# Robot arm for laying up solar cell strings

**Who and why**
Integrators who build solar-module lines order arms from our catalogue. They want a six-axis industrial robot arm on a pedestal, with its vacuum gripper and supply lines fitted, ready to bolt down. The controller is separate.

**Work**
- Payload 35 kg, gripper included, its centre up to 200 mm ahead of the flange and 150 mm off its axis
- Reach 2,525 mm to the wrist centre
- Lays strings on tables 900 to 1,200 mm high, out to 2,200 mm from the swivel axis
- Stations all round: no dead sector
- At least 150°/s on the three main axes, 220°/s on roll and bend, 300°/s on twist
- Repeats within ±0.1 mm
- Strings of eight cells at 157 mm pitch; convertible on site to twelve

**Fits**
- Tool flange to ISO 9409-1-80-6-M8
- Floor pad of 850 mm square
- 200 V three-phase, 5 kW mean; air at 6 bar

**Limits**
- At most 950 kg complete
- IP54; indoor hall, glass dust, two shifts
- With power off it holds any pose and remembers its position
- A runaway at full speed into an end stop may use up cheap parts, but no castings
- Wiring lasts two million full swings

**Business**
- 400 a year
- Works cost up to €24,000 without controller

**Our means**
We are a medium-sized machine builder with machining, sheet metal, welding, painting and assembly. Our suppliers cover forgings, castings in all usual metals, mouldings, gears, extrusions, rubber, electronics and drive parts.

## Design

## What 35 kg at full stretch asks

The load's centre lies up to √(375² + 150²) = 404 mm from the bend axis. Roll and bend must hold 35 × 9.81 × 0.404 = 139 N m, and each about 10 more for the wrist itself. Twist holds 35 × 9.81 × 0.15 = 52 N m.

Stretched out level, the shoulder (L) holds about 2,970 N m and the elbow (U) 970. Both include estimated casting weights, still to be confirmed on the scales. At full speed the swivel (S) carries about 2.8 kJ, also an estimate.

## Proportions from the tables up

The shoulder lies 145 mm ahead of the swivel axis. The lower arm is 1,150 long, and the forearm 1,225, on a line 110 above the elbow axis: 145 + 1,150 + √(1,225² + 110²) = 2,525 mm. The 110 mm rise lets the wrist drives pass over the elbow motor. That motor is 130 square, so 45 mm remain for a pulley that measures 38 mm in radius with its belt.

The cups hang 329 mm below the wrist centre, which therefore works 1,229 to 1,529 mm above the floor. An 820 mm pedestal puts the shoulder at 1,360, near the middle.

## Where the motors, the cables and the stop go

| Choice | Taken | Alternative, and why it loses |
|---|---|---|
| Elbow drive | On the elbow axis | A rod from the shoulder takes at most 28 kg off the elbow, or 316 N m off L. L's reducer carries that already, and the rod and its bearings cost money. |
| Bend and twist motors | Behind the elbow | In the wrist, their 6.3 kg add 80 N m to U: 1,050 of 1,078. Their cables would also cross the roll joint. |
| Swivel wiring | Loops in the base, up through a hollow reducer | Outside, half a turn round the 450 mm rim needs 707 mm of slack hanging in the cell. |
| Swivel stop | Rocker that the turret throws over | A fixed post with two 48 mm buffers, 25 mm of post and a 22 mm tooth fills 143 mm on a 220 mm radius: a 37° dead sector. |

L stays under its rating by 5%, on estimated weights, so a balancer is left out for now. If the weighed castings and the stops still to come use that up, the castings must be lightened or a balancer added.

## Six drives

| Axis | Motor | Ratio | Must hold, N m | Joint rated, N m | Motor gives before losses, N m | Speed |
|---|---|---|---|---|---|---|
| S | 4.4 kW | 140 | level | 1,960 | 3,920 | 170°/s |
| L | 4.4 kW | 141 | 2,970 | 3,136 | 3,948 | 170°/s |
| U | 1.8 kW | 161 | 970 | 1,078 | 1,852 | 170°/s |
| Roll | 0.75 kW | 96 | 149 | 170 | 230 | 250°/s |
| Bend | 0.75 kW | 94 | 149 | 165 | 226 | 250°/s |
| Twist | 0.75 kW | 72 | 52 | 78 | 173 | 350°/s |

For ±0.1 mm, a low-backlash reducer comes last in every drive, so play in the belts and gears before it is divided by its ratio. S, L and U have cycloidal units, whose main bearings also carry the arm. The wrist has strain wave units. Roll's has two crossed roller races 60 mm apart; they allow an estimated 2,290 N m of tilt against 1,910.

S needs a spur pair, 24 to 96 teeth, to place its motor beside the hollow centre. Each wrist motor drives a toothed belt. Roll's tube, bend's tube and twist's 12 mm shaft run one inside the other. Mitre gears turn the bend and twist drives at the wrist, and a short belt in the left cheek carries twist past the bend axis.

The twist shaft turns at 350 × 50 / 6 = 2,917 rpm. A needle bearing halfway leaves a longest span of 636 mm, which whirls at about 3,600 rpm if simply supported. Without that bearing it would whirl near 1,000.

## Iron below the elbow, aluminium beyond

Ductile iron is more than twice as stiff as aluminium, so the base, turret and lower arm are iron. Beyond the elbow weight counts more, for U's torque and for a 5 kW supply that feeds 12.85 kW of motors.

| Pieces | Material | Process, and what it asks |
|---|---|---|
| Base, turret, lower arm | Ductile iron | Sand cast, milled; draft, cores, 3 mm of stock on faces |
| Elbow casing, root cone, forearm, wrist body | A356-T6 | Sand cast, machined; thick bosses need feeding |
| Hood, ducts, cast covers | A356 | Sand cast, faced, drilled |
| Pedestal | S235 | Laser cut, welded, top faced afterwards |
| Swivel gears | 42CrMo4, bought tempered | Turned, finish hobbed; no quench to warp them |
| Drive shafts | C45; hardened shafting for twist | Turned or cut, ground, keyways milled |
| Swivel dog and rocker; pivot | S355; 42CrMo4 | Laser cut and reamed; turned |
| Belt case; cheek cover, tool adapter | 6061-T6 | Milled; turned |
| Flat covers and plates | S235, 6061-T6 | Laser cut |
| Gripper bar | 6063-T6 | Extruded T-slot profile, sawn |

At 400 a year, sand patterns suit the cost aim better than dies for aluminium castings up to 0.8 m long. Motors, reducers, mitre gears, pulleys, belts, bearings, seals, valves and vacuum parts are bought. The reducers' flanges are made to our order, and roll's unit gets its second race.

## A gripper that changes with the string

Eight spring-mounted cups, one for each cell, hang from a 2 m bar. Its slots let them move, and a scale sets the pitch. For twelve cells the outer brackets end 890 mm from the middle, inside the bar's 1,000. The distributors have ten spare ports for the four extra cups. An adapter with pilots and a pin hole fits the standard flange.

## Cables and hoses

Two bundles lie in greased loops inside the base, each on its own deck between acetal discs, with 860 and 900 mm of free length. They rise through the S reducer. The power bundle ends at the S and L motors; the other passes on through cast ducts round the shoulder and elbow. No wire passes the wrist inside. The gripper's lines run outside, in a conduit that slides through a guide on the forearm.

## Assembly and service

The turret with its reducer goes onto the base first, then the lower arm, the elbow and the bench-built forearm and wrist. Harnesses are drawn in through open ducts and windows, and the swivel loops are laid from below. The arm is then lowered onto its pedestal by two eye bolts.

Greased joints have plugs, except roll's reducer, which comes sealed and greased. The gripper comes off its adapter by four screws, once its lines are freed. The encoder battery is changed with the controller switched on, which keeps the counts. The supply of the drives and the brakes must be locked off meanwhile, by a lock in the controller that leaves the encoders on, since the battery sits within the arm's reach.

## Check against the brief

- **Payload:** to be tested. L is tightest, at 2,970 of 3,136 N m.
- **Reach:** met, 2,525 mm.
- **Tables:** met. At the 1,200 mm table the wrist reaches 2,519 mm, where 2,200 are asked.
- **No dead sector:** met, ±180°; the rocker stops the turret about 1° past each end.
- **Speeds:** met, with 170, 250 and 350°/s against 150, 220 and 300. U's motor is nearest its limit, at 4,562 of 4,800 rpm.
- **Repeatability:** to be tested.
- **Strings:** met for eight cells at 157 mm pitch. Twelve have room and ports; their vacuum is to be tested.
- **Tool flange:** met, with six M8 on an 80 mm circle, a 50 mm recess and an 8 mm pin.
- **Floor pad:** met, 740 mm square on a pad of 850.
- **Supply:** 200 V and 6 bar met; mean power to be tested on the real cycle.
- **Mass:** met as drawn, at an estimated 830 of 950 kg. The changes under Runaway and Wiring life may add 120 kg at most, so their weight must be worked out first.
- **IP54:** to be tested. Lip seals, O-rings, V-rings and bedded covers serve it.
- **Two shifts:** not shown. The life of reducers, bearings and belts must be worked out from the real cycle's torques and speeds before release.
- **Power off:** met. L's brake holds 43 × 141 = 6,063 N m, U's 3,059 and bend's 226; a lithium pack keeps the encoders' counts.
- **Runaway:** not met. S's buffer takes 2.9 kJ against an estimated 2.8. That leaves almost nothing for a motor that goes on driving, so the drive must be cut by then. A runaway may not allow that, so before release the buffers of S, L and U must grow to take the motors' work at peak torque too, and the castings be checked for their force. The buffer is changed after a crash. Roll, bend and twist have no end stops, only soft limits, so a runaway there can strike the arm itself. Before release bend must get an end stop with a crush buffer, which acts before the gripper meets the conduit bracket; its weight comes off what L and U have left. Roll and twist go a full turn each way, too far for a plain stop, so the controller must cut their drives by a safety-rated limit, with room to brake.
- **Wiring life:** not met, and the weakest point. At one end of the swivel the thicker bundle bends to about 35 mm radius, where 60 is usual; the base has no room for more. Before release its cable space must be widened and the loop lengthened until the bend keeps 60 mm, and then tested; the swivel stop and the base bolts, which stand close round it, must move out too, so base, turret rim and pedestal top get heavier and dearer. Neither these changes nor those under Runaway are in the model yet: it still has the small buffers, the narrow cable space and the short loop, and lacks bend's end stop.
- **Cost:** not costed. Parts and hours, those changes included, must be added up against €24,000 before release. The hobbed gears, stock mitre gears, sand castings and the lack of rod and balancer serve it.

Two more points stay open. With the gripper on, upward bend meets the conduit bracket at about 97°, so the cell's soft limit must stop it short of that. The swivel gears' flanks see an estimated 690 MPa at peak torque, of 750 allowed. That leaves 8%, which must still be checked with the reducer's losses counted.

design.py (build123d, millimetres) builds the pieces and their assembly, and ends with product, the parts list, where each made piece names the folder of its shop programs. Its other words: bodies: what moves as one, the first standing still; joins: how the copies of a body hold; joints: a tree, each at 0 in the pose drawn; stops: copies that meet at the end of a range; couples: gears, screws, belts and cables; followers: pushed along until they touch; order: each copy with the way it comes from, and how far; show: about six seconds of the product at work; stands: false if it is held, hung or bolted down; mounted: what a wall, door or bench holds; pushed: stays until it is moved on; yearly: how many are made in a year; spec: the ratings, loads, sizes and flows of such a product; drives: what moves each axis; tools: tool points with their payload; harnesses: wires and cables with their ends, holds and runs, cut to length; tolerances: datums, sizes and fits that matter, by piece. Part 1 of 6:

FILE: design.py
"""Six-axis industrial robot, 35 kg and 2525 mm reach, on its pedestal, with a dress pack and a vacuum bar for solar cell strings.

Axes from the base out: S swivel, L shoulder, U elbow, R roll, B bend, T twist. In each link's frame x points forward and y to the left.
"""
import math
from collections import defaultdict, namedtuple
from contextlib import contextmanager

from build123d import *


X, Y, Z = Vector(1, 0, 0), Vector(0, 1, 0), Vector(0, 0, 1)


def seat(origin, way, across=None):
    """A place on a face: its z points out of the metal."""
    return Plane(origin, (Y if abs(way.X) > 0.9 else X) if across is None else across, way)


def polar(radius, degrees):
    return radius * math.cos(math.radians(degrees)), radius * math.sin(math.radians(degrees))


def spots(place, *points):
    return [Plane(place.from_local_coords((u, v, 0)), place.x_dir, place.z_dir) for u, v in points]


def ring(place, circle, count, start=0):
    """Places on a bolt circle: so many evenly spaced, or at a list of angles."""
    angles = [start + 360 * k / count for k in range(count)] if isinstance(count, int) else count
    return spots(place, *[polar(circle / 2, a) for a in angles])


def grid(place, wide, high):
    return spots(place, *sorted({(i * wide / 2, j * high / 2) for i in (-1, 1) for j in (-1, 1)}))


def several(places):
    return places if isinstance(places, list) else [places]


def above(places, height):
    return [p.offset(height) for p in several(places)]


def behind(places, depth=0):
    """The same places seen from the other side, so far down."""
    return [Plane(p.origin - p.z_dir * depth, p.x_dir, -p.z_dir) for p in several(places)]


def spun(place, degrees):
    return Plane(place.location * Rot(0, 0, degrees))


def on_rim(axis, radius, degrees, height):
    """A place on a cylinder about the axis, looking outward."""
    return Plane(spun(axis, degrees).location * seat((radius, 0, height), X).location)


# ---- Skeleton and pose
PEDESTAL_H = 820
SHOULDER_X, SHOULDER_Z = 145, 540
ARM_L, ELBOW_RISE, FOREARM_L, WRIST_L = 1150, 110, 1225, 175
SWIVEL, LEAN, DIP, TWIST = -90, 30, 38, 3

ON_BASE = Pos(0, 0, PEDESTAL_H)
ON_TURRET = ON_BASE * Rot(0, 0, SWIVEL)
ON_ARM = ON_TURRET * Pos(SHOULDER_X, 0, SHOULDER_Z) * Rot(0, LEAN, 0)
ON_CASING = ON_ARM * Pos(0, 0, ARM_L) * Rot(0, DIP - LEAN, 0) * Pos(0, 0, ELBOW_RISE)
ON_WRIST = ON_CASING * Pos(FOREARM_L, 0, 0) * Rot(0, 90 - DIP, 0)
ON_TOOL = ON_WRIST * Pos(WRIST_L, 0, 0) * Rot(0, -90, 0) * Rot(0, 0, TWIST - SWIVEL)

# ---- Shop sizes
STOCK, DRAFT, LEAD_IN = 3, 1.5, 0.8
EDGE_BREAK, SPOT_DEPTH = 0.5, 1  # on cut edges that a hand meets; of a screw's seat in a cast skin
SLIP, TIGHT, BORING_HEAD = 0.04, 0.06, 100  # off a spigot, onto a pressed shaft, the largest bore that is fine-bored
PITCH = {3: 0.5, 4: 0.7, 5: 0.8, 6: 1, 8: 1.25, 10: 1.5, 12: 1.75, 16: 2, 20: 2.5}
CLEARANCE = {3: 3.4, 4: 4.5, 5: 5.5, 6: 6.6, 8: 9, 10: 11, 12: 13.5, 16: 17.5, 20: 22}
CAP_HEAD = {3: (5.5, 2.5), 4: (7, 3), 5: (8.5, 4), 6: (10, 5), 8: (13, 6), 10: (16, 8), 12: (18, 10), 16: (24, 14), 20: (30, 17)}
WASHER_T, SPRING_WASHER_T, TOOTHED_WASHER_T, NUT_H = {5: 1, 6: 1.6, 8: 1.6, 10: 2, 20: 3}, {6: 1.6, 8: 2}, 0.8, 6.8  # spring and toothed washers are drawn pressed flat
KEY_W, GEAR_KEY, PULLEY_KEY, KEY_SEAT, KEY_WAY = 4, 10, 16, 2.5, 1.8  # DIN 6885 A for 12 mm; the tubes' walls take no larger key
CLIP_T, CLIP_SLOT, CLIP_GROOVE, BORE_GROOVE = 1.75, 1.85, 42.5, 49.5  # DIN 471 for a 45 mm shaft, DIN 472 for a 47 mm bore
SMALL_CLIP_T, SMALL_CLIP_SLOT, SMALL_CLIP_GROOVE = 1.2, 1.3, 23.9  # DIN 471 for a 25 mm shaft
ZERO_D, ZERO_DEPTH = 6, 7  # each joint has two reamed holes that a gauge lines up at its zero

# ---- Bought drives. The reducers have the ratings of their catalogue classes; their flanges and bolt circles are to the robot maker's order
Servo = namedtuple("Servo", "square spigot circle screw flange corner stator brake encoder shaft reach key end_screw")
LARGE = Servo(180, 114.3, 200, 12, 18, 88, 135, 178, 215, 35, 79, 10, 8)
MEDIUM = Servo(130, 110, 145, 8, 12, 64, 140, 185, 220, 22, 55, 6, 6)
SMALL = Servo(80, 70, 90, 6, 8, 39, 100, 135, 160, 16, 45, 5, 5)
Cycloid = namedtuple("Cycloid", "flange thick circle count screw body rear front carrier out out_circle out_holes out_screw hub motor seal")  # the seal lies inside the carrier's screws
S_GEAR = Cycloid(330, 27, 306, 10, 12, 280, 10, 94, 250, 102, 200, 9, 16, 130, 0, 170)
L_GEAR = Cycloid(312, 28, 292, 16, 12, 270, 30, 58, 256, 70, 224, list(range(150, 391, 20)), 12, 50, 81, 200)
U_GEAR = Cycloid(240, 22, 222, 16, 8, 200, 18, 38, 184, 48, 116, 10, 12, 35, 44, 90)
Wave = namedtuple("Wave", "flange thick circle count screw body length out_circle out_holes out_screw pilot")
R_GEAR = Wave(190, 15, 177, 12, 6, 164, 65, 146, [45 + 90 * k + 11 * (i - 1.5) for k in range(4) for i in range(4)], 6, 100)
B_GEAR = Wave(190, 14, 176, 12, 6, 158, 44, 134, [side * a for side in (1, -1) for a in range(78, 127, 12)], 6, 66)
T_GEAR = Wave(122, 8, 111, 12, 5, 98, 37, 35, 8, 6, 56)
Mitre = namedtuple("Mitre", "module teeth face bore hub front mount screw")
BIG_MITRE, SMALL_MITRE = Mitre(2, 25, 10, 25, 40, 19.2, 48, 5), Mitre(1.5, 20, 6, 12, 22, 11.5, 27, 4)
BEARINGS = {"6209": (45, 85, 19), "6005": (25, 47, 12), "6805": (25, 37, 7), "6808": (40, 52, 7), "6901": (12, 24, 6), "6201": (12, 32, 10)}
BELT_PITCH, BELT_W, WRIST_BELT_W, BELT_EDGE, PULLEY_HUB, MOTOR_TEETH, MOTOR_HUB = 5, 20, 16, 2, 8, 25, 18
PULLEY_W, WRIST_PULLEY_W = BELT_W + 2 * BELT_EDGE, WRIST_BELT_W + 2 * BELT_EDGE
SHIM_T, END_WASHER_T = 1, 2
LIP_SEALS = {80: (100, 10, 70), 50: (72, 8, 40), 40: (52, 7, 14), 35: (52, 7, 18), 30: (40, 7, 9), 14: (22, 4, 3)}  # shaft: bore, width, grams

# ---- Pedestal
PLATE_T, TOP_T, WALL_T = 25, 23, 10  # the top plate is faced after welding
FLOOR_PLATE, TOP_PLATE, WALL_FOOT, WALL_HEAD = 740, 520, 570, 450
WALL_RISE = PEDESTAL_H - PLATE_T - TOP_T
WALL_LEAN = math.atan2((WALL_FOOT - WALL_HEAD) / 2, WALL_RISE)
ANCHORS = grid(Plane.XY, 660, 660) + grid(Plane.XY, 660, 0) + grid(Plane.XY, 0, 660)

# ---- Base
FOOT_T, DECK_UNDER, DECK_Z, SKIRT_Z, SKIRT_R = 26, 96, 120, 218, 176
BASE_BOLTS = grid(Plane.XY, 400, 320) + grid(Plane.XY, 230, 385)
BASE_DOWELS = grid(Plane.XY, 436, 170)[:2] + grid(Plane.XY, 320, 410)[2:]
BOX_END, BOX_W, BOX_TOP = 392, 260, 155
BOX_MOUTH = seat((BOX_END, 0, BOX_TOP / 2), X)
PANEL_W, PANEL_H, PANEL_T, PANEL_CORNER, PANEL_HOLE = 250, 150, 3, 6, 6
SOCKET_PLATE_T, GASKET_T, GASKET_FITTED, GASKET_WINDOW = 5, 2, 1.7, (214, 120, 12)
PANEL_SCREWS = [(u, v) for u in (-116, 0, 116) for v in (-68, 68)]
PANEL_SOCKETS, SOCKET_HOLES = [(-78, 0), (-26, 0), (26, 0)], (32, 83)  # heavy-duty bulkhead housings, size 10 B
PANEL_USER, PANEL_DATA, PANEL_AIR, PANEL_EARTH = (70, 38), (92, 14), (68, -6), (80, -38)
BATTERY_DECK, BATTERY_LID, BATTERY_LID_SCREWS = seat((305, 0, BOX_TOP), Z), (130, 244, 72), (104, 218)
BOARD_SEAT, BOARD_SIZE, BOARD_HOLES, BOARD_POST = seat((305, 10, BOX_TOP), Z), (70, 50, 1.6), (60, 40), 10
BATTERY_SEAT, BATTERY_HOLES, LEAD_HOLE = seat((305, -68, BOX_TOP), Z), (76, 0), seat((305, 78, BOX_TOP), Z)
BASE_POST, BASE_EARTH, LUG_T = seat((215, 0, 14), Z), LEAD_HOLE.offset(17 - BOX_TOP), 1  # cutter and driver reach the earth boss through the lead hole
DOWEL_DEPTH = 17
TUBE_D, TUBE_BORE, TUBE_COLLAR, TUBE_TOP = 80, 70, 86, 281
DRAIN_R, DRAIN_ANGLE, DRAIN_D, DRAIN_L = 78, 158, 6, 125
BASE_PLUG = on_rim(Plane.XY, 196, DRAIN_ANGLE, 104)
S_ZERO_R = 182
# At full speed with 35 kg, S carries 2.8 kJ, L 2.4 and U 0.5. The buffers of S and L crush by 24 with 160 kN at most, that of U by 14 with 55 kN; they are changed after a crash.
STOP_R, STOP_T, STOP_GAP, STOP_CHEEK, STOP_CHEEK_H, STOP_PIVOT_D, STOP_PIVOT_L, ROCKER_SWING = 220, 25, 27, 22, 64, 25, 72, 18
STOP_AXIS = seat((0, STOP_R, 55), Y, -X)
STOP_PIVOT = STOP_AXIS.offset(STOP_GAP / 2 + STOP_CHEEK)
BASE_BUFFERS, BUFFER_D, BUFFER_H, BUFFER_STUD = grid(seat((0, STOP_R, FOOT_T), Z), 148, 0), 60, 48, (12, 12)
SLIDE_D, SLIDE_HOLE, SLIDE_T, GUIDE_POST_D, GUIDE_POST_L, GUIDE_CIRCLE = 346, 110, 3, 16, 30, 326  # three discs make a deck for each of the swivel's loops
GUIDE_ANGLES = list(range(45, 360, 45))
LOOP_ROOF = seat((0, 0, 79), -Z)
GUIDE_POSTS = ring(LOOP_ROOF, GUIDE_CIRCLE, GUIDE_ANGLES)

# ---- Turret
TURRET_Z, RIM_R, RING_T = DECK_Z + S_GEAR.out, 225, 15
S_MOTOR_ANGLE, S_MOTOR_Z = 160, 318
# The spur pair is finish hobbed in steel that comes tempered to 30 HRC, so no quench warps it. Its flanks bear 435 MPa at rated torque and 690 at the peak; 750 are allowed
SPUR_M, WHEEL_TEETH, PINION_TEETH, SPUR_W, SPUR_Z, BACKLASH = 2.5, 96, 24, 18, 237, 0.1
WHEEL_PILOT, WHEEL_CIRCLE = 96, 113
S_SEAT = seat((0, 0, TURRET_Z), -Z, Vector(*polar(1, S_MOTOR_ANGLE + 18)))
S_MOTOR = seat((*polar(SPUR_M * (WHEEL_TEETH + PINION_TEETH) / 2, S_MOTOR_ANGLE), S_MOTOR_Z), Z, Vector(*polar(1, S_MOTOR_ANGLE - 90)))
S_SEAL = seat((0, 0, 277), -Z)
BOSS_R = 196  # the boss under the rim closes the pinion's chamber
RING_SCREWS = behind(ring(Plane.XY.offset(TURRET_Z + RING_T), 428, 8, 90)[1:])  # the dog stands in place of the eighth
DOG_SEAT, DOG_L, DOG_HOLES, DOG_BAR, DOG_GRIP, STOP_PIN = seat((0, STOP_R, TURRET_Z + RING_T), Z), 106, (84, 0), 20, 25, (16, 40)
BARREL_R, BARREL_Y = 167, -83
L_SEAT = seat((SHOULDER_X, -20, SHOULDER_Z), -Y)
L_MOTOR = seat((SHOULDER_X, L_SEAT.origin.Y + L_GEAR.motor, SHOULDER_Z), Y, -Z)
EYE_SEAT = seat((276, 132, 612), Z)
TURRET_PLUGS = [seat((35, 108, 289.5), Z), seat((-82, -78, 289.5), Z)] + grid(L_MOTOR.offset(2), 226, 0)
SKIRT_PLUGS = [seat((102, 129, 270), Z), seat((74, -149, 270), Z), seat((193, 15, 281), X)]  # they shut the holes of the shipping bracket
TURRET_BUFFERS = [seat((102, -104, 329), X), seat((-88, -138, 365), Z)]
TURRET_PORT, TURRET_POST, MOTOR_POST = seat((10, 56, 350), Y), seat((-32, -135, 373), -Z), seat((-6, 112, 288), Z)
DUCT_FOOT = Vector(0, -190, 335)
DUCT_RUN = Vector(SHOULDER_X, DUCT_FOOT.Y, SHOULDER_Z) - DUCT_FOOT
LOW_DUCT, LOW_DUCT_HOLES, DUCT_FLANGE = seat(DUCT_FOOT, -Y, DUCT_RUN), (44, 120), 12

# ---- Lower arm: height, half width, outer face, inner face
ARM_ROWS = [(100, 122, -243, -100), (200, 111, -244, -102), (310, 100, -245, -108), (450, 95, -248, -116), (600, 94, -251, -121),
            (750, 94, -254, -123), (870, 95, -249, -123), (970, 97, -238, -121), (1060, 97, -235, -120), (ARM_L, 96, -235, -120)]
ARM_WALL, ARM_PARTING, HUB_R, HEAD_R = 9, -148, 162, 101
HUB_FACE, HUB_BOLTS, NECK_FACE = -85, -148, -250
HEAD_FACE, HEAD_BOLTS, HEAD_MOUTH = -115, -142, -239
NECK_D, DUCT_NECK_D, DUCT_GAP = 132, 140, 2
SHOULDER_AXIS, ELBOW_AXIS = seat((0, 0, 0), -Y), seat((0, 0, ARM_L), -Y)
ARM_PLUGS = [on_rim(SHOULDER_AXIS, HUB_R - 2, 180, 104), on_rim(ELBOW_AXIS, HEAD_R - 2, 154, 127.5)]  # the outlets of L and U
CLIP_PAD = seat((100, ARM_PARTING, 932), X)
ARM_WINDOWS, WINDOW_COVER, WINDOW_CIRCLE = [seat((0, -106, 340), Y), seat((0, -120, 860), Y)], 116, 98
ARM_POSTS, ARM_EARTH = [seat((21, -220, window.origin.Z), Y) for window in ARM_WINDOWS], seat((-19, -220, ARM_WINDOWS[0].origin.Z), Y)  # behind the windows
# The arm is lifted without its pedestal and gripper, by this eye and the turret's, with L at 30 and U at 45 from square. Its 570 kg then hang 250 under the middle
# between the eyes: 285 kg on each, of the 350 that an M16 eye bears in any direction
ARM_EYE = seat((-114, ARM_PARTING, 450), -X, Z)
U_TRAVEL, U_OVERRUN = (-170, 75), 0.5  # against the lower arm, from square
U_STOP_R, U_STOP_DEPTH, U_STOP_PINS, U_BUFFER = 162, 22, (0, 23), (90, 46, 17)
U_STOP = seat((0, -120, ARM_L - U_STOP_R), Y)

# ---- Elbow casing; its frame lies on the forearm's line
CASE_REAR, CASE_FRONT, CASE_RIGHT, CASE_LEFT, CASE_TOP, CASE_UNDER, NOSE_X = -85, 214, -100, 150, 142, -200, 244
U_SEAT = seat((0, HEAD_FACE - 5 + U_GEAR.out, -ELBOW_RISE), -Y)
U_MOTOR = seat((0, U_SEAT.origin.Y + U_GEAR.motor, -ELBOW_RISE), Y)
U_OUT = spun(seat((0, HEAD_BOLTS, ARM_L), -Y), LEAN - DIP)
BARREL_BACK = -42
CASE_PLUGS = [seat((80, BARREL_BACK, -ELBOW_RISE + z), Y) for z in (-30, 30)]  # inlet and vent
CASE_POSTS, BULKHEAD_WAY = [seat((170, 20, 131), -Z), seat((88, 42, 131), -Z)], (22, 108)
BULKHEAD_T, BELT_WAY, MOTOR_SLIDE = 10, 50, 1
WRIST_BELTS = {"R": (47, 75, 118.5, 48), "B": (47, 84, 45, 22), "T": (36, 66, 0, -4)}  # pulley teeth, belt teeth, bearing of the motor, x of the pulley
HOOD_SCREWS, HOOD_GRIP = spots(seat((CASE_REAR, 0, 0), -X), (-84, -133), (18, -134), (136, -133), (0, 190), (108, 190)), 68
SIDE_SEAT, SIDE_COVER, SIDE_GRIP = seat((23, CASE_LEFT, -45), Y), (218, 306, 60), 7
SIDE_SCREWS = [(u, v) for u in (-102, 102) for v in (-110, 0, 110)]
HIGH_DUCT, HIGH_DUCT_RUN = spun(seat((0, CASE_RIGHT, -ELBOW_RISE), -Y), 41), 200
HIGH_DUCT_HOLES = [(HIGH_DUCT_RUN + u, v) for u, v in ((-32, -65), (-2, -65), (-24, 65), (30, 65))]
HIGH_DUCT_H, LID_T = 208, 16
LID_SCREWS = [(-47, 48), (-47, -48), (85, 66), (85, -66), (241, 42), (241, -42)]
DECK_SEAT, DECK_SIZE, DECK_HOLES = seat((88, 14, CASE_TOP + 6), Z), (236, 184, 6), (196, 150)
RAIL_X, RAIL_Z, RAIL_D, RAIL_WALL, RAIL_ENDS, RAIL_POSTS = 233, 116, 30, 3, (-352, 262), (-62, 112)
RAIL_SLEEVE = 9  # the screws clamp through steel sleeves
USER_BOX, USER_BOX_HOLES = seat((RAIL_X - RAIL_D / 2, 121, 62), X), (0, 52)

# ---- Forearm
CONE_END, CONE_FLOOR, CONE_CIRCLE, CONE_PILOT, CONE_SPIGOT, CONE_MOUTH = 450, 16, 128, 100, 10, 156
TAIL_X, TAIL_D, ROLL_BEARING_X, R_SPIGOT = 110, 99, 114, 68  # the cone's tail carries the roll shaft beside the pulleys
R_SEAT = seat((CONE_END, 0, 0), X)
ROOT_X, ROOT_T, ROOT_GRIP = CONE_END + R_GEAR.length, 45, 43
SEAT_CUTTER, SEAT_PATH, SEAT_SWEEP = 56, 92.5, 20  # the screws' seats are milled between the ribs by a side cutter: its diameter, and the radius and angle of its path
TUBE_ROWS = [(540, 65, 65), (640, 58, 58), (740, 54, 54), (860, 53, 53), (980, 53, 53)]  # x, half width, half height
NECK_ROWS = [(1020, 51.5, 52), (1070, 44.5, 48), (1120, 36.5, 43), (1165, 34, 41), (1205, 34, 41)]
KNUCKLE_R, KNUCKLE_RIGHT, KNUCKLE_LEFT, KNUCKLE_FLANGE = 55, -38, 44, 10
KNUCKLE_BEARING, PINION_SPACER, STEADY_SEAT, STEADY_T = 29, 4, 18, 11
KNUCKLE_PLUG = seat((FOREARM_L - 40, 0, 40), Z)  # the outlet of B and its mitre gears
ROOT_PAD, ROOT_PAD_HOLES = seat((ROOT_X + 28, 0, 82), Z), (0, 24)  # for a cable clip
B_SEAT = seat((FOREARM_L, KNUCKLE_RIGHT - B_GEAR.length, 0), Y)
END_CAP = seat((FOREARM_L + 46, 0, 0), X)
SADDLE, SADDLE_HOLES, BRACKET_T = seat((965, 0, 60), Z), (125, 44), 5
GUIDE_Y, GUIDE_Z, GUIDE_TURN = 100, 215, -75
HOLDER_RISE, HOLDER_HOLES, CLAMP_BORE, GUIDE_BORE = 50, (0, 76), 39, 50

# ---- Wrist; x runs along the twist axis
CHEEK_R, BRIDGE_X, BODY_END, BODY_LEFT = 101, 93, 150, 54
CROSS_X, WRIST_TEETH, WRIST_BELT = 85, 32, 66
IDLER_D, IDLER_HUB, IDLER_H, IDLER_THROW, BELT_BACK, BELT_TOOTH, BELT_ROOM = 25, 17, 21, 3, 0.9, 1.8, 74  # the roller passes the pulleys' flanges by 1.3 at any setting
CASE_OUT, CASE_FLOOR, CASE_INNER, CROSS_BEARINGS, CROSS_ENDS = 96, 68, 28, (28, 62), (12, 88.5)  # each cross shaft ends 0.5 inside its gear and its pulley
SEAL_TRACK = (35, 40, 17)  # inner ring IR 35 x 40 x 17, pressed on the trunnion
TRUNNION, CROSS_BORE = [(90, KNUCKLE_LEFT + 2), (SEAL_TRACK[0] + 0.04, CASE_INNER)], 38  # each step's diameter and end
CROSS_SPIGOT = CROSS_BORE - 2 * SLIP  # the play lets the belt case centre itself in the knuckle's bearing before its screws are tightened
WRIST_PLUGS = [seat((106, 0, 58 * side), Z * side) for side in (1, -1)]  # inlet and outlet of T and its mitre gears
WRIST_PAD, WRIST_PAD_HOLES = seat((120, 32, 64), Z), (0, 18)  # for a cable clip
BELT_CASE_SCREWS = grid(seat((115, BODY_LEFT, 0), Y), 22, 84)
BELT_COVER_SCREWS = [(-32, 32), (-32, -32), (48, 46), (48, -46), (129, 20), (129, -20)]
T_SEAT = seat((BODY_END, 0, 0), X)
FLANGE_D, FLANGE_T, FLANGE_CIRCLE, FLANGE_RECESS, FLANGE_SEAT, PIN_ANGLE = 100, 14, 80, 50, 13, 180  # ISO 9409-1-80-6-M8

# ---- Gripper; z points up into the flange, x along the bar
ADAPTER_T, CARRIER_T, BAR, BAR_L = 30, 12, 60, 2000
ADAPTER_FOOT, ADAPTER_RIM, ADAPTER_GRIP, ADAPTER_HOLES, BAR_PINS, STEM_HOLES = 140, 14, 18, (86, 86), (560, 0), (26, 0)
ADAPTER_PIN_HOLE = 8.05  # it slides over the pins of flange and gripper plate
BAR_TOP = -ADAPTER_T - CARRIER_T
CELL_PITCH, CELLS, STEM_Y, STEM_PLATE_T = 157, 8, -70, 4
STEMS = [CELL_PITCH * (k - (CELLS - 1) / 2) for k in range(CELLS)]
BAR_SCREWS, DISTRIBUTORS = (-225, -80, 80, 225), (-570, -420, 420, 570)
CARRIER_TOP = Plane.XY.offset(-ADAPTER_T)
EJECTORS, SWITCHES = spots(CARRIER_TOP, (-335, 8), (335, 8)), spots(CARRIER_TOP, (-272, -42), (272, -42))
END_HOLDER, CAMERA = spots(CARRIER_TOP, (-156, 0), (40, -125))


# ---- Forms
def rounded(corners):
    """A face from corners (u, v) or (u, v, radius)."""
    points, joints = [Vector(*c[:2]) for c in corners], []
    for k, (corner, here) in enumerate(zip(corners, points)):
        radius = corner[2] if len(corner) > 2 else 0
        a, b = (points[k - 1] - here).normalized(), (points[(k + 1) % len(points)] - here).normalized()
        half = math.radians(a.get_angle(b)) / 2
        leg = radius / math.tan(half)
        joints.append([here + a * leg, here + (a + b).normalized() * (radius / math.sin(half) - radius), here + b * leg] if radius else [here])
    edges = []
    for joint, following in zip(joints, joints[1:] + joints[:1]):
        edges += [Edge.make_three_point_arc(*joint)] if len(joint) > 1 else []
        edges += [Edge.make_line(joint[-1], following[0])] if (joint[-1] - following[0]).length > 1e-6 else []
    shape = Face(Wire(edges))
    return shape if shape.normal_at().Z > 0 else rounded(corners[::-1])


def oblong(u0, u1, v0, v1, radius=0):
    return [(u0, v0, radius), (u1, v0, radius), (u1, v1, radius), (u0, v1, radius)]


def centred(wide, high, radius=0):
    return oblong(-wide / 2, wide / 2, -high / 2, high / 2, radius)


def both_sides(half):
    """An outline and its mirror image about the u axis."""
    return half + [(c[0], -c[1], *c[2:]) for c in half[::-1]]


def block(place, corners, up, down=0, edge=0, under=0, draft=DRAFT):
    """An outline drawn up and down from its parting plane with draft, and the far edges rounded."""
    halves = []
    for height, radius in ((up, edge), (down, under))[:2 if down else 1]:
        with BuildPart() as half:
            extrude(rounded(corners), height, taper=draft)
            if radius:
                fillet(half.faces().sort_by(Axis.Z)[-1].edges(), radius)
        halves.append(half.solid())
    return (halves[0].fuse(halves[1].mirror(Plane.XY)) if down else halves[0]).moved(place.location)


def prism(place, corners, height, edge=0):
    return block(place, corners, height, edge=edge, draft=0)


def revolved(profile, place=Plane.XY):
    """A profile of (radius, height) or (radius, height, fillet) turned about the place's z."""
    with BuildPart() as body:
        revolve(Plane.XZ * rounded(profile), Axis.Z)
    return body.solid().moved(place.location)


def sleeve(bore_d, outer_d, z0, z1):
    return revolved(oblong(bore_d / 2, outer_d / 2, z0, z1))


def rods(places, d, z0, z1):
    return [Solid.make_cylinder(d / 2, z1 - z0, p.offset(z0)) for p in several(places)]


def bosses(places, d, depth, stock=STOCK):
    return [Solid.make_cone(d / 2 + (depth + stock) * math.tan(math.radians(DRAFT)), d / 2, depth + stock, p.offset(-depth)) for p in several(places)]


def remove(solids):
    add(solids, mode=Mode.SUBTRACT)


def blend(part, solid, radius):
    """Adds a solid with a fillet where it meets the rest."""
    add(solid)
    fillet(part.edges(Select.NEW), radius)


# ---- Features; each is kept in the piece's list of features, which the programs are written from
def note(part, kind, **sizes):
    vars(part).setdefault("features", []).append(dict(kind=kind, **sizes))


def cut(part, solids):
    vars(part).setdefault("cuts", []).extend(several(solids))


def machined(part):
    """Makes all the cuts so far in one go."""
    if "cuts" in vars(part):
        remove(vars(part).pop("cuts"))


def finished(part):
    machined(part)
    piece = part.part
    piece.features = vars(part).get("features", [])
    return piece


def casting(part, form, core=None):
    add(form)
    if core:
        remove(core)
    note(part, "casting", form=form, core=core, blank=part.part)


def turned(part, profile):
    revolve(Plane.XZ * rounded(profile), Axis.Z)
    note(part, "turned", profile=profile, blank=part.part)


def plate(part, sketch, thickness):
    extrude(sketch, thickness)
    note(part, "plate", thickness=thickness, blank=part.part)


def break_edges(part, top=EDGE_BREAK, under=EDGE_BREAK, least=0):
    """Chamfers the outlines of the highest and the lowest face, and their holes from a least size on."""
    for size, side in ((top, 1), (under, -1)):
        if size:
            flat = part.faces().filter_by(Plane.XY).sort_by(Axis.Z, reverse=side > 0)[0]
            holes = [wire for wire in flat.inner_wires() if wire.bounding_box().size.X > least]
            note(part, "edges", outline=flat.outer_wire(), holes=holes, side=side, size=size)
            chamfer([edge for wire in [flat.outer_wire()] + holes for edge in wire.edges()], size)


def break_rim(part, place, d):
    """Chamfers the outer edge of a round machined face."""
    r, past = d / 2 - EDGE_BREAK, 2 * EDGE_BREAK
    cut(part, revolved([(r - past, past), (r + past, -past), (r + past, past)], place))
    note(part, "rim", places=[place], d=d)


def face(part, place, wide, high=None):
    """Takes the stock off an open face, round or oblong."""
    cut(part, prism(place, centred(wide, high), STOCK + 2) if high else rods(place, wide, 0, STOCK + 2))
    note(part, "face", places=[place], wide=wide, high=high)


def pocket(part, place, wide, high, radius, depth=0, rise=STOCK + 2):
    cut(part, prism(place.offset(-depth), centred(wide, high, radius), depth + rise))
    note(part, "pocket", places=[place], wide=wide, high=high, radius=radius, depth=depth, rise=rise)


def register(d):
    """A spigot's bore that is too large for the boring head is finish milled, and gets a little more play"""
    return round(d + 0.02, 2)


def grade(d):
    return "H7" if d <= BORING_HEAD else "H8"


def bore(part, places, d, depth=0, fit=False, rise=STOCK + 2, lead_in=LEAD_IN):
    """A bore, counterbore or spot face; a fit has a lead-in."""
    cut(part, rods(places, d, -depth, rise))
    if fit and lead_in:
        cut(part, [Solid.make_cone(d / 2 - 1, d / 2 + lead_in, lead_in + 1, p.offset(-lead_in - 1)) for p in several(places)])
    note(part, "bore", places=several(places), d=d, depth=depth, fit=fit, rise=rise, lead_in=lead_in)


def drilled(part, places, d, depth, through=True, ream=False):
    cut(part, rods(places, d, -depth, 0.5))
    note(part, "hole", places=several(places), d=d, depth=depth, through=through, ream=ream, tap=None)


def tapped(part, places, d, depth, through=False, pitch=None, drill=None):
    pitch = pitch or PITCH[d]
    deep = drill or (depth if through else depth + 2 * pitch)
    cut(part, rods(places, d, -depth, 0.5) + ([] if through else rods(places, d - pitch, -deep, 0)))
    note(part, "hole", places=several(places), d=d - pitch, depth=deep, through=through, ream=False, tap=(d, pitch, depth))


def keyway(part, shaft_d, height, length=GEAR_KEY):
    pocket(part, seat((shaft_d / 2, 0, height), X, Z), length, KEY_W, KEY_W / 2, KEY_SEAT, rise=1)


def grease_way(part, plugs, depth):
    """A plug's seat and the drilling under it."""
    tapped(part, above(plugs, 2), 10, 10, pitch=1, drill=depth)


def drill_point(part, place, d):
    cut(part, revolved([(0, -0.3 * d), (d / 2, 0), (0, 0)], place))


def zero_hole(part, *places):
    for place in places:
        drilled(part, place, ZERO_D, ZERO_DEPTH, through=False, ream=True)


def clip_groove(part, place, d):
    """A circlip's groove in a bore, from the place upward."""
    cut(part, rods(place, d, 0, CLIP_SLOT))
    note(part, "groove", places=[place], d=d, width=CLIP_SLOT)


def back_face(part, places):
    """Seats behind a flange, where no end mill reaches: a side cutter comes in from the rim, about each place's x."""
    with BuildSketch() as swept:
        SlotArc(Edge.make_circle(SEAT_PATH, start_angle=-SEAT_SWEEP / 2, end_angle=SEAT_SWEEP / 2), SEAT_CUTTER)
    cut(part, [Solid.extrude(place * swept.face(), -place.z_dir * (STOCK + 2)) for place in places])
    note(part, "back_face", places=places, d=SEAT_CUTTER, path=SEAT_PATH, sweep=SEAT_SWEEP, width=STOCK + 2)


def flat_points(places):
    return [(p.origin.X, p.origin.Y) for p in places]


def pitch_radius(teeth):
    return teeth * BELT_PITCH / (2 * math.pi)


def belt_centres(teeth_1, teeth_2, belt_teeth):
    step = pitch_radius(teeth_1) - pitch_radius(teeth_2)
    free = BELT_PITCH * (belt_teeth - (teeth_1 + teeth_2) / 2)
    return (free + math.sqrt(free ** 2 - 8 * step ** 2)) / 4


# Each wrist motor has a seat of its own depth, so that its belt runs on its shaft, 30 from the flange
WRIST_MOTORS = {axis: seat((x - MOTOR_HUB, *polar(belt_centres(teeth, MOTOR_TEETH, belt), bearing)), -X) for axis, (teeth, belt, bearing, x) in WRIST_BELTS.items()}
HOUSING_SEAT = seat((WRIST_MOTORS["T"].origin.X, 0, 0), -X)
HOUSING_FLANGE, HOUSING_T, HOUSING_HOLES, HOUSING_SPACER = (54, 74), 7, (36, 58), 25
T_BEARINGS = [WRIST_BELTS["T"][3] - PULLEY_HUB - SHIM_T - BEARINGS["6201"][2] - k * (HOUSING_SPACER + BEARINGS["6201"][2]) for k in range(2)]


# ---- Pedestal
def make_floor_plate():
    with BuildPart() as p:
        with BuildSketch(mode=Mode.PRIVATE) as s:
            RectangleRounded(FLOOR_PLATE, FLOOR_PLATE, 20)
            Circle(200, mode=Mode.SUBTRACT)
            with Locations(flat_points(ANCHORS)):
                Circle(13, mode=Mode.SUBTRACT)
        plate(p, s.sketch, PLATE_T)
        break_edges(p, under=0)
        return finished(p)


def corner_edges(wall):
    """The four long edges, which lie at the pedestal's corners."""
    return wall.edges().sort_by(SortBy.LENGTH)[-4:]


def make_pedestal_wall():
    """Each wall butts on the inner face of the next."""
    high = (WALL_RISE - WALL_T * math.sin(WALL_LEAN)) / math.cos(WALL_LEAN)
    butt = WALL_T + 0.2
    with BuildPart() as p:
        plate(p, rounded([(-WALL_FOOT / 2, 0), (WALL_FOOT / 2 - butt, 0), (WALL_HEAD / 2 - butt, high), (-WALL_HEAD / 2, high)]), WALL_T)
        chamfer(corner_edges(p), EDGE_BREAK)
        return finished(p)


def make_top_plate():
    with BuildPart() as p:
        with BuildSketch(mode=Mode.PRIVATE) as s:
            Rectangle(TOP_PLATE, TOP_PLATE)
            chamfer(s.vertices(), 55)
        plate(p, s.sketch, PLATE_T)
        break_edges(p, top=PLATE_T - TOP_T + EDGE_BREAK)
        for half in grid(Plane.XY.offset(TOP_T), 0, TOP_PLATE / 2):
            face(p, half, TOP_PLATE + 4, TOP_PLATE / 2 + 4)
        tapped(p, above(BASE_BOLTS, TOP_T), 20, TOP_T, through=True)
        drilled(p, above(BASE_DOWELS[::3], TOP_T), 12 - TIGHT / 2, TOP_T, ream=True)
        return finished(p)


# ---- Base
def make_base():
    bottom = Plane.XY.offset(-STOCK)
    with BuildPart() as form:
        foot = both_sides([(236, 188, 20), (182, 228, 20), (92, 228, 30), (52, 210, 30), (-52, 210, 30), (-92, 228, 30), (-182, 228, 20), (-236, 188, 20)])
        foot[2:6] = [(140, 228, 20), (96, 262, 30), (-96, 262, 30), (-140, 228, 20)]  # carries the swivel's buffers
        add(block(bottom, foot, FOOT_T + 2 + STOCK, edge=3))
        blend(form, revolved([(0, 0), (197, 0), (194, 112, 18), (SKIRT_R + 2, 122, 6), (SKIRT_R, SKIRT_Z + STOCK), (0, SKIRT_Z + STOCK)]), 5)
        blend(form, [block(spun(bottom, a), oblong(150, 213, -37, 37, 16), 108, edge=8) for a in (45, 135, 225, 315)], 4)
        blend(form, block(bottom, oblong(110, BOX_END + 20, -BOX_W / 2 - 2, BOX_W / 2 + 2, 10), BOX_TOP + 2 * STOCK), 4)
        add(block(bottom, oblong(300, 384, -BOX_W / 2 - 16, BOX_W / 2 + 16, 14), BOX_TOP - 4, edge=4))
        blend(form, block(spun(Plane.XY.offset(100), 270), oblong(160, 193, -22, 22, 12), 112, edge=4), 3)
        add(block(Plane.XY.offset(FOOT_T), oblong(-39, 39, 160, STOP_PIVOT.origin.Y + 0.5, 6), STOP_CHEEK_H, edge=4))  # slotted into the rocker's two cheeks
        add(block(spun(bottom, DRAIN_ANGLE), oblong(170, 201, -16, 16, 8), 120, edge=3))  # for the grease drain
    with BuildPart() as core:
        add(revolved([(0, -40), (181, -40), (178, DECK_UNDER - 2, 14), (36, DECK_UNDER - 2), (36, DECK_Z + 4), (150, DECK_Z + 4, 6), (152, 165), (168, 178), (168, SKIRT_Z + 10), (167, SKIRT_Z + 40), (0, SKIRT_Z + 40)]))
        add(prism(seat((120, 0, 0), X), oblong(-95, 95, 14, 88, 12), 90))
        add(prism(seat((190, 0, 0), X), oblong(-108, 108, 14, 139, 12), 190))
        add(prism(seat((370, 0, 0), X), oblong(-106, 106, 19, 136, 12), 30))
        add(prism(seat((BOX_END, 0, 0), X), oblong(-140, 140, -10, 170), 40))
        remove([block(spun(LOOP_ROOF.offset(-20), a), oblong(GUIDE_CIRCLE / 2 - 9, 184, -9, 9, 8), 20 + STOCK) for a in GUIDE_ANGLES] + bosses(BASE_EARTH, 14, 5))
    with BuildPart() as p:
        casting(p, form.part, core.part)
        face(p, seat((78, 0, 0), -Z), 640, 530)
        face(p, Plane.XY.offset(SKIRT_Z), 360)
        break_rim(p, Plane.XY.offset(SKIRT_Z), 2 * SKIRT_R)
        pocket(p, seat((320, 0, BOX_TOP), Z), 180, 290, 11)
        bore(p, Plane.XY.offset(DECK_Z + 4), register(S_GEAR.carrier), 4, fit=True)
        bore(p, Plane.XY.offset(DECK_Z), TUBE_D, 27, fit=True)
        carrier_bolts = ring(S_SEAT.offset(TURRET_Z - DECK_UNDER), S_GEAR.out_circle, S_GEAR.out_holes)
        bore(p, carrier_bolts, 28)
        drilled(p, behind(carrier_bolts, DECK_Z - DECK_UNDER), CLEARANCE[16], DECK_Z - DECK_UNDER)
        bore(p, above(BASE_BOLTS, FOOT_T), 40)
        drilled(p, above(BASE_BOLTS, FOOT_T), CLEARANCE[20], FOOT_T)
        drilled(p, above(BASE_DOWELS, FOOT_T + 2), 12, FOOT_T + 2, ream=True)
        tapped(p, spots(BOX_MOUTH, *PANEL_SCREWS), 5, 12)
        tapped(p, grid(BATTERY_DECK, *BATTERY_LID_SCREWS), 5, 11)
        tapped(p, grid(BOARD_SEAT, *BOARD_HOLES), 3, 8)
        tapped(p, grid(BATTERY_SEAT, *BATTERY_HOLES), 4, 9)
        bore(p, BASE_EARTH, 16, rise=BOX_TOP)
        tapped(p, [seat((at.origin.X, at.origin.Y, 0), -Z) for at in (BASE_POST, BASE_EARTH)], 6, BASE_EARTH.origin.Z + STOCK, through=True)
        bore(p, GUIDE_POSTS, 28)
        tapped(p, GUIDE_POSTS, 6, 11)
        bore(p, BASE_BUFFERS, BUFFER_D + 2)
        tapped(p, BASE_BUFFERS, BUFFER_STUD[0], BUFFER_STUD[1] + 2)
        pocket(p, seat((0, STOP_R, FOOT_T), Z), 120, STOP_GAP, 11, rise=70)
        drilled(p, STOP_PIVOT, STOP_PIVOT_D, STOP_PIVOT_L + 6, ream=True)
        drilled(p, seat((*polar(DRAIN_R, DRAIN_ANGLE), DECK_Z), Z), DRAIN_D, DECK_Z - BASE_PLUG.origin.Z, through=False)
        grease_way(p, BASE_PLUG, DRAIN_L)
        drill_point(p, BASE_PLUG.offset(2 - DRAIN_L), 9)
        zero_hole(p, seat((0, -S_ZERO_R, 212), Z))
        machined(p)
        break_edges(p, top=0, least=SLIDE_D)
        return finished(p)


def make_stop_rocker():
    """The swivel's trailing stop: the dog throws its blade over, a heel lands on either buffer, and the turret is held from a degree past each end of the full turn"""
    rise, reach = BASE_BUFFERS[1].origin.Z + BUFFER_H - STOP_AXIS.origin.Z, BASE_BUFFERS[1].origin.X
    heel, toe, instep = (Vector(reach + u, rise + v).rotate(Axis.Z, ROCKER_SWING) for u, v in ((-40, 0), (14, 0), (14, 30)))
    half = [(24, -28, 22), (heel.X, heel.Y, 5), (toe.X, toe.Y, 12), (instep.X, instep.Y, 8), (20.5, 99, 12), (15, 138, 8)]
    with BuildPart() as p:
        plate(p, rounded(half + [(-c[0], *c[1:]) for c in half[::-1]]), STOP_T)
        drilled(p, Plane.XY.offset(STOP_T), STOP_PIVOT_D, STOP_T, ream=True)
        return finished(p)


def make_stop_pivot():
    """Pressed into the outer cheek; it slides through the rocker into the inner one, and is drawn by its thread"""
    r, journal, step = (STOP_PIVOT_D + TIGHT) / 2, (STOP_PIVOT_D - SLIP) / 2, 1 - STOP_CHEEK
    with BuildPart() as p:
        turned(p, [(0, -STOP_PIVOT_L), (journal - LEAD_IN, -STOP_PIVOT_L), (journal, 2 - STOP_PIVOT_L), (journal, step - 0.5), (r, step), (r, -0.5), (r - 0.5, 0), (0, 0)])
        tapped(p, Plane.XY, 8, 14)
        return finished(p)


def loop_disc(thick, hole=0):
    with BuildPart() as p:
        with BuildSketch(mode=Mode.PRIVATE) as s:
            Circle(SLIDE_D / 2)
            if hole:
                Circle(hole / 2, mode=Mode.SUBTRACT)
            with Locations(flat_points(GUIDE_POSTS)):
                Circle(3.5, mode=Mode.SUBTRACT)
        plate(p, s.sketch, thick)
        return finished(p)


def make_slide_disc():
    """Roof, separator and floor of the swivel's two cable loops, which glide on it in grease"""
    return loop_disc(SLIDE_T, SLIDE_HOLE)


def make_base_floor():
    """Shuts the base from below, above its foot"""
    return loop_disc(PANEL_T)


def make_cable_tube():
    """Keeps the harness off the centre gear, and runs in the turret's lip seal"""
    r, i, collar, top = TUBE_D / 2, TUBE_BORE / 2, TUBE_COLLAR / 2, TUBE_TOP - DECK_Z
    with BuildPart() as p:
        turned(p, [(i + 2, -22), (r - 1, -22), (r + TIGHT / 2, -20), (r + TIGHT / 2, 0), (collar, 0), (collar, 12), (r, 15), (r, top - 3), (r - 1.2, top), (i + 2, top), (i, top - 2), (i, -20)])
        return finished(p)


def make_connector_plate():
    with BuildPart() as p:
        with BuildSketch(mode=Mode.PRIVATE) as s:
            RectangleRounded(PANEL_W, PANEL_H, PANEL_CORNER)
            with Locations(PANEL_SCREWS):
                Circle(PANEL_HOLE / 2, mode=Mode.SUBTRACT)
            with Locations(PANEL_SOCKETS):
                RectangleRounded(35, 66, 3, mode=Mode.SUBTRACT)
            for at, d in ((PANEL_USER, 20.4), (PANEL_DATA, 16.4), (PANEL_AIR, 16.4), (PANEL_EARTH, 8.4)):
                with Locations(at):
                    Circle(d / 2, mode=Mode.SUBTRACT)
        plate(p, s.sketch, SOCKET_PLATE_T)
        tapped(p, [h for at in spots(Plane.XY.offset(SOCKET_PLATE_T), *PANEL_SOCKETS) for h in grid(at, *SOCKET_HOLES)], 4, SOCKET_PLATE_T, through=True)
        return finished(p)


def make_connector_gasket():
    with BuildPart() as p:
        with BuildSketch(mode=Mode.PRIVATE) as s:
            RectangleRounded(PANEL_W, PANEL_H, PANEL_CORNER)
            RectangleRounded(*GASKET_WINDOW, mode=Mode.SUBTRACT)
            with Locations(PANEL_SCREWS):
                Circle(PANEL_HOLE / 2, mode=Mode.SUBTRACT)
        plate(p, s.sketch, GASKET_T)
        return finished(p)


def make_battery_cover():
    long, wide, high = BATTERY_LID
    bottom, screws = Plane.XY.offset(-STOCK), grid(Plane.XY.offset(high - 10), *BATTERY_LID_SCREWS)
    with BuildPart() as form:
        add(block(bottom, centred(long, wide, 9), high + STOCK, edge=4))
        remove(block(bottom, both_sides([(60, 96, 6), (40, 96, 6), (40, 117, 6), (-40, 117, 6), (-40, 96, 6), (-60, 96, 6)]), high + STOCK - 5, edge=3))
    with BuildPart() as p:
        casting(p, form.part)
        face(p, seat((0, 0, 0), -Z), long + 4, wide + 4)
        bore(p, screws, 12, rise=11)
        drilled(p, screws, CLEARANCE[5], high - 10)
        return finished(p)


# ---- Turret
def make_turret():
    axis, rim_z, left = seat((SHOULDER_X, 0, SHOULDER_Z), Y), TURRET_Z + RING_T, L_MOTOR.origin.Y
    column = [(255, 30, 204, -62, 92, 40), (285, 36, 194, -52, 75, 36), (320, 40, 196, -47, 62, 30), (360, 38, 212, -45, 56, 24), (400, 28, 238, -45, 55, 18), (450, 22, 268, -45, 54, 14)]
    with BuildPart() as form:
        add(revolved([(0, TURRET_Z - STOCK), (BOSS_R - 2, TURRET_Z - STOCK), (BOSS_R, rim_z - STOCK), (RIM_R, rim_z - STOCK), (RIM_R, 251, 3), (200, 253, 8), (190, 268, 10), (150, 274, 12), (138, 289, 10), (0, 291)]))
        add(Solid.make_loft([(Plane.XY.offset(z) * rounded(oblong(*sizes))).outer_wire() for z, *sizes in column]))
        blend(form, revolved([(0, BARREL_Y - STOCK), (BARREL_R - 1, BARREL_Y - STOCK), (BARREL_R + 1, 0), (BARREL_R - 1, left + 2, 10), (0, left + 2)], axis), 10)
        add(block(S_MOTOR.offset(-62), centred(186, 186, 22), 62 + STOCK, 14, under=6))
        add(block(Plane.XY.offset(245), [(56, DUCT_FOOT.Y + 4, 10), (56, 58, 46), (-56, 58, 56), (-56, DUCT_FOOT.Y + 4, 10)], 143, edge=5))
        add(block(LOW_DUCT.offset(-20), centred(100, 146, 22), 20 + STOCK))
        add(block(Plane.XY.offset(245), oblong(40, 107, -138, -30, 9), 118, edge=3))  # bears the front buffer
        add(block(Plane.XY.offset(245), oblong(-122, -20, -172, -104, 28), TURRET_BUFFERS[1].origin.Z + STOCK - 245))  # bears the rear buffer
        add(block(DOG_SEAT.offset(-STOCK), oblong(-57, 57, -40, 15, 10), DOG_GRIP + 2 + STOCK, edge=3))  # the dog's pad
        add(block(seat((277, 0, 587), Y), centred(70, 58, 12), 170, edge=5))
    with BuildPart() as core:
        add(revolved([(0, 180), (136, 180), (137, 230), (127, 230), (127, 266, 4), (39, 266), (39, 300), (0, 300)]))
        add(block(Plane.XY.offset(288), [(45, -168, 14), (45, 46, 36), (-45, 46, 45), (-45, -168, 14)], 91, edge=9))
        remove(rods(TURRET_POST, 20, -8, 0))
        add(rods(LOW_DUCT, 76, -40, 40))
        add(revolved([(0, -130), (152, -130), (154, -23), (132, -23), (132, left - 25, 10), (25, left - 25), (25, 120), (0, 120)], axis))
        add(rods(TURRET_PORT, 40, -30, 12) + rods(S_MOTOR, 66, -88, 10))
        add(block(Plane.XY.offset(289), oblong(30, 178, -28, 40, 18), 92, edge=10))
        add(block(Plane.XY.offset(282), oblong(57, 84, -116, -10, 10), 57, edge=6))
    with BuildPart() as p:
        casting(p, form.part, core.part)
        face(p, S_SEAT, 2 * BOSS_R + 2)
        break_rim(p, S_SEAT, 2 * BOSS_R - 3)
        note(p, "ledge", places=[S_SEAT.offset(-RING_T)], d=2 * BOSS_R + 4, wide=2 * RIM_R)
        remove(sleeve(2 * BOSS_R + 4, 2 * RIM_R + 2, TURRET_Z, rim_z))
        pocket(p, seat(DOG_SEAT.origin + Y * 3, -Z), DOG_L + 30, 36, 11)
        bore(p, S_SEAT, register(S_GEAR.body), S_GEAR.rear + 1, fit=True)
        bore(p, S_SEAL.offset(11), 100, 11, fit=True)
        bore(p, S_SEAL, 84, 12)
        tapped(p, ring(S_SEAT, S_GEAR.circle, S_GEAR.count), 12, 21)
        tapped(p, RING_SCREWS[:2], 6, 11)
        tapped(p, RING_SCREWS[2:], 6, 16, through=True)
        drilled(p, behind(grid(DOG_SEAT, *DOG_HOLES)), CLEARANCE[12], DOG_GRIP + 2)
        drilled(p, behind(DOG_SEAT), STOP_PIN[0], DOG_GRIP + 2, ream=True)
        bore(p, above(grid(DOG_SEAT, *DOG_HOLES), DOG_GRIP), 20)
        drilled(p, seat((0, S_ZERO_R, TURRET_Z), -Z), ZERO_D, 48, ream=True)
        pocket(p, S_MOTOR, 185, 185, 14)
        bore(p, S_MOTOR, register(LARGE.spigot), 5, fit=True)
        bore(p, S_MOTOR.offset(-5), 72, S_MOTOR_Z - 5 - 226)
        tapped(p, ring(S_MOTOR, LARGE.circle, 4, 45), 12, 20)
        mouth = seat((SHOULDER_X, BARREL_Y, SHOULDER_Z), -Y)
        face(p, mouth, 2 * BARREL_R + 2)
        break_rim(p, mouth, 2 * BARREL_R - 2)
        bore(p, L_SEAT, L_GEAR.flange + 2, rise=64)
        bore(p, L_SEAT, register(L_GEAR.body), L_GEAR.rear + 2, fit=True)
        tapped(p, ring(L_SEAT, L_GEAR.circle, L_GEAR.count), 12, 25)
        pocket(p, LOW_DUCT, 104, 150, 22)
        tapped(p, grid(LOW_DUCT, *LOW_DUCT_HOLES), 8, 15)
        pocket(p, L_MOTOR, 186, 186, 11)
        bore(p, L_MOTOR, register(LARGE.spigot), 5, fit=True)
        bore(p, L_MOTOR.offset(-5), 72, 10, fit=True)
        bore(p, behind(L_MOTOR, 25), 56, 11, fit=True)  # bored with the reducer's seat; the motor's seat is centred on it
        tapped(p, ring(L_MOTOR, LARGE.circle, 4, 45), 12, 18)
        tapped(p, TURRET_PLUGS[:2], 10, 24, through=True, pitch=1)
        tapped(p, TURRET_PLUGS[2:], 10, 27, through=True, pitch=1)
        for plug in SKIRT_PLUGS:
            grease_way(p, plug, 12)
        tapped(p, behind(TURRET_POST, 15), 6, 15, through=True)
        bore(p, MOTOR_POST, 16)
        tapped(p, MOTOR_POST, 6, 12)
        bore(p, EYE_SEAT, 40)
        tapped(p, EYE_SEAT, 16, 31)
        pocket(p, seat(TURRET_BUFFERS[0].origin + Vector(16, BUFFER_D / 2 + 1, 0), -Y), 32, 88, 11, rise=70)
        pocket(p, spots(TURRET_BUFFERS[1], (-4.5, 4))[0], 72, 70, 11)
        for at in TURRET_BUFFERS:
            tapped(p, at, BUFFER_STUD[0], BUFFER_STUD[1] + 2)
        drilled(p, on_rim(behind(axis)[0], BARREL_R, 160, 70), ZERO_D, 11, ream=True)
        return finished(p)


def make_dog_ring():
    """The red ring under the turret's rim; its lobe is the cam for a cell's zone switch."""
    with BuildPart() as p:
        with BuildSketch(mode=Mode.PRIVATE) as s:
            Circle(RIM_R + 1)
            with PolarLocations(RIM_R - 6, 1, 42):
                RectangleRounded(34, 70, 8)
            Circle(BOSS_R + 4, mode=Mode.SUBTRACT)
            with Locations((0, STOP_R)):
                Rectangle(DOG_L + 4, 80, mode=Mode.SUBTRACT)  # for the swivel's dog
        plate(p, s.sketch, RING_T)
        break_edges(p)
        drilled(p, spots(Plane.XY.offset(RING_T), *flat_points(RING_SCREWS)), CLEARANCE[6], RING_T)
        return finished(p)

def make_swivel_dog():
    """A tooth under the turret's rim, whose flank meets the rocker's blade flat on; a pin takes the blow, and two screws its tilt"""
    tip, high = 11, 72
    half = [(tip, -high, 4), (tip + (high - DOG_BAR) * math.tan(math.radians(26)), -DOG_BAR, 3), (DOG_L / 2, -DOG_BAR, 2), (DOG_L / 2, 1)]
    top = seat((0, 0, STOP_T / 2), Y)
    with BuildPart() as p:
        plate(p, rounded(half + [(-c[0], *c[1:]) for c in half[::-1]]), STOP_T)
        face(p, top, DOG_L + 4, STOP_T + 4)
        tapped(p, grid(top, *DOG_HOLES), 12, DOG_BAR + 2, through=True)
        drilled(p, top, STOP_PIN[0] - TIGHT / 2, STOP_PIN[1] / 2, through=False, ream=True)
        return finished(p)


def spur_teeth(part, teeth, z0, z1):
    """Cuts involute gaps, 20 degrees; a tooth lies on x."""
    pitch_r, angle = SPUR_M * teeth / 2, math.radians(20)
    base_r, root_r, tip_r = pitch_r * math.cos(angle), pitch_r - 1.25 * SPUR_M, pitch_r + SPUR_M + 0.2

    def flank(r, side):
        roll = math.acos(min(1, base_r / r))
        return polar(r, side * math.degrees((math.pi * SPUR_M / 2 + BACKLASH) / (2 * pitch_r) - math.tan(angle) + angle + math.tan(roll) - roll))

    start = max(base_r, root_r + 0.5)
    with BuildSketch() as gap:
        with BuildLine():
            for side in (1, -1):
                ThreePointArc(flank(start, side), flank(pitch_r, side), flank(tip_r, side))
            Polyline(flank(start, 1), flank(root_r, 0.9), flank(root_r, -0.9), flank(start, -1))
            Line(flank(tip_r, 1), flank(tip_r, -1))
        make_face()
    remove([Solid.extrude(spun(Plane.XY.offset(z0), 360 * (k + 0.5) / teeth) * gap.face(), Z * (z1 - z0)) for k in range(teeth)])
    note(part, "teeth", teeth=teeth, z0=z0, z1=z1)


def make_centre_gear():
    tip, pilot = SPUR_M * (WHEEL_TEETH + 2) / 2, WHEEL_PILOT / 2
    with BuildPart() as p:
        turned(p, [(pilot + LEAD_IN, 0), (tip - 1, 0), (tip, 1), (tip, SPUR_W - 1), (tip - 1, SPUR_W), (pilot + LEAD_IN, SPUR_W), (pilot, SPUR_W - LEAD_IN), (pilot, LEAD_IN)])
        drilled(p, ring(Plane.XY.offset(SPUR_W), WHEEL_CIRCLE, 6), CLEARANCE[6], SPUR_W)
        spur_teeth(p, WHEEL_TEETH, 0, SPUR_W)
        return finished(p)


PINION_L, PINION_W, PINION_KEYWAY = S_MOTOR_Z - 4 - (SPUR_Z - 1), SPUR_W + 2, LARGE.shaft / 2 + 3.3


def make_swivel_pinion():
    """Keyed on the motor's shaft"""
    tip, i, top = SPUR_M * (PINION_TEETH + 2) / 2, LARGE.shaft / 2, PINION_W
    with BuildPart() as p:
        turned(p, [(i, 0), (tip - 1, 0), (tip, 1), (tip, top - 1), (tip - 1, top), (25, top), (25, PINION_L - 2), (24, PINION_L), (i + LEAD_IN, PINION_L), (i, PINION_L - LEAD_IN)])
        remove(prism(Plane.XY, oblong(0, PINION_KEYWAY, -LARGE.key / 2, LARGE.key / 2), PINION_L))
        spur_teeth(p, PINION_TEETH, 0, top)
        return finished(p)


def make_shoulder_duct():
    """Leads the harness from the turret round to the shoulder's axis."""
    run, mouth, side = DUCT_RUN.length, DUCT_FOOT.Y - NECK_FACE + DUCT_GAP, Plane.XZ
    axis = seat((run, 0, mouth), Z)
    with BuildPart() as form:
        add(block(side, [(-46, -40, 30), (-46, 112, 34), (2, 160, 34), (run - 22, 160, 40), (run + 48, 108, 34), (run + 48, -40, 30), (run - 48, -40, 30), (run - 48, 78, 4), (46, 78, 10), (46, -40, 30)], 49, 49, 20, 20))
        remove([prism(Plane.XY.offset(-60), oblong(-60, 100, -60, 60), 62), prism(Plane.XY.offset(-60), oblong(100, run + 60, -60, 60), 62 + mouth)])
        blend(form, block(Plane.XY.offset(-STOCK), centred(98, 142, 20), DUCT_FLANGE + 1 + STOCK), 3)
        blend(form, revolved([(0, -STOCK), (79, -STOCK), (79, 11, 3), (70, 12), (69, 26, 6), (0, 29)], axis), 4)
    with BuildPart() as core:
        add(block(side, [(-39, -50, 30), (-39, 109, 30), (5, 153, 30), (run - 24, 153, 34), (run + 41, 105, 30), (run + 41, 10, 30), (run - 41, 10, 30), (run - 41, 85, 11), (39, 85, 17), (39, -50, 30)], 42, 42, 16, 16))
    with BuildPart() as p:
        casting(p, form.part, core.part)
        face(p, seat((0, 0, 0), -Z), 104, 148)
        face(p, behind(axis)[0], 162)
        bore(p, grid(Plane.XY.offset(DUCT_FLANGE), *LOW_DUCT_HOLES), 17)
        drilled(p, behind(grid(Plane.XY, *LOW_DUCT_HOLES)), CLEARANCE[8], DUCT_FLANGE + 1)
        return finished(p)


# ---- Lower arm
def arm_loft(rows, wall):
    sections = []
    for z, half, outer, inner in rows:
        half, radius = half - wall, 20 - wall
        side = [(half - 2.5, outer + wall, radius), (half, ARM_PARTING), (half - 1.5, inner - wall, radius)]
        sections.append((Plane.XY.offset(z) * rounded(side + [(-c[0], *c[1:]) for c in side[::-1]])).outer_wire())
    return Solid.make_loft(sections)
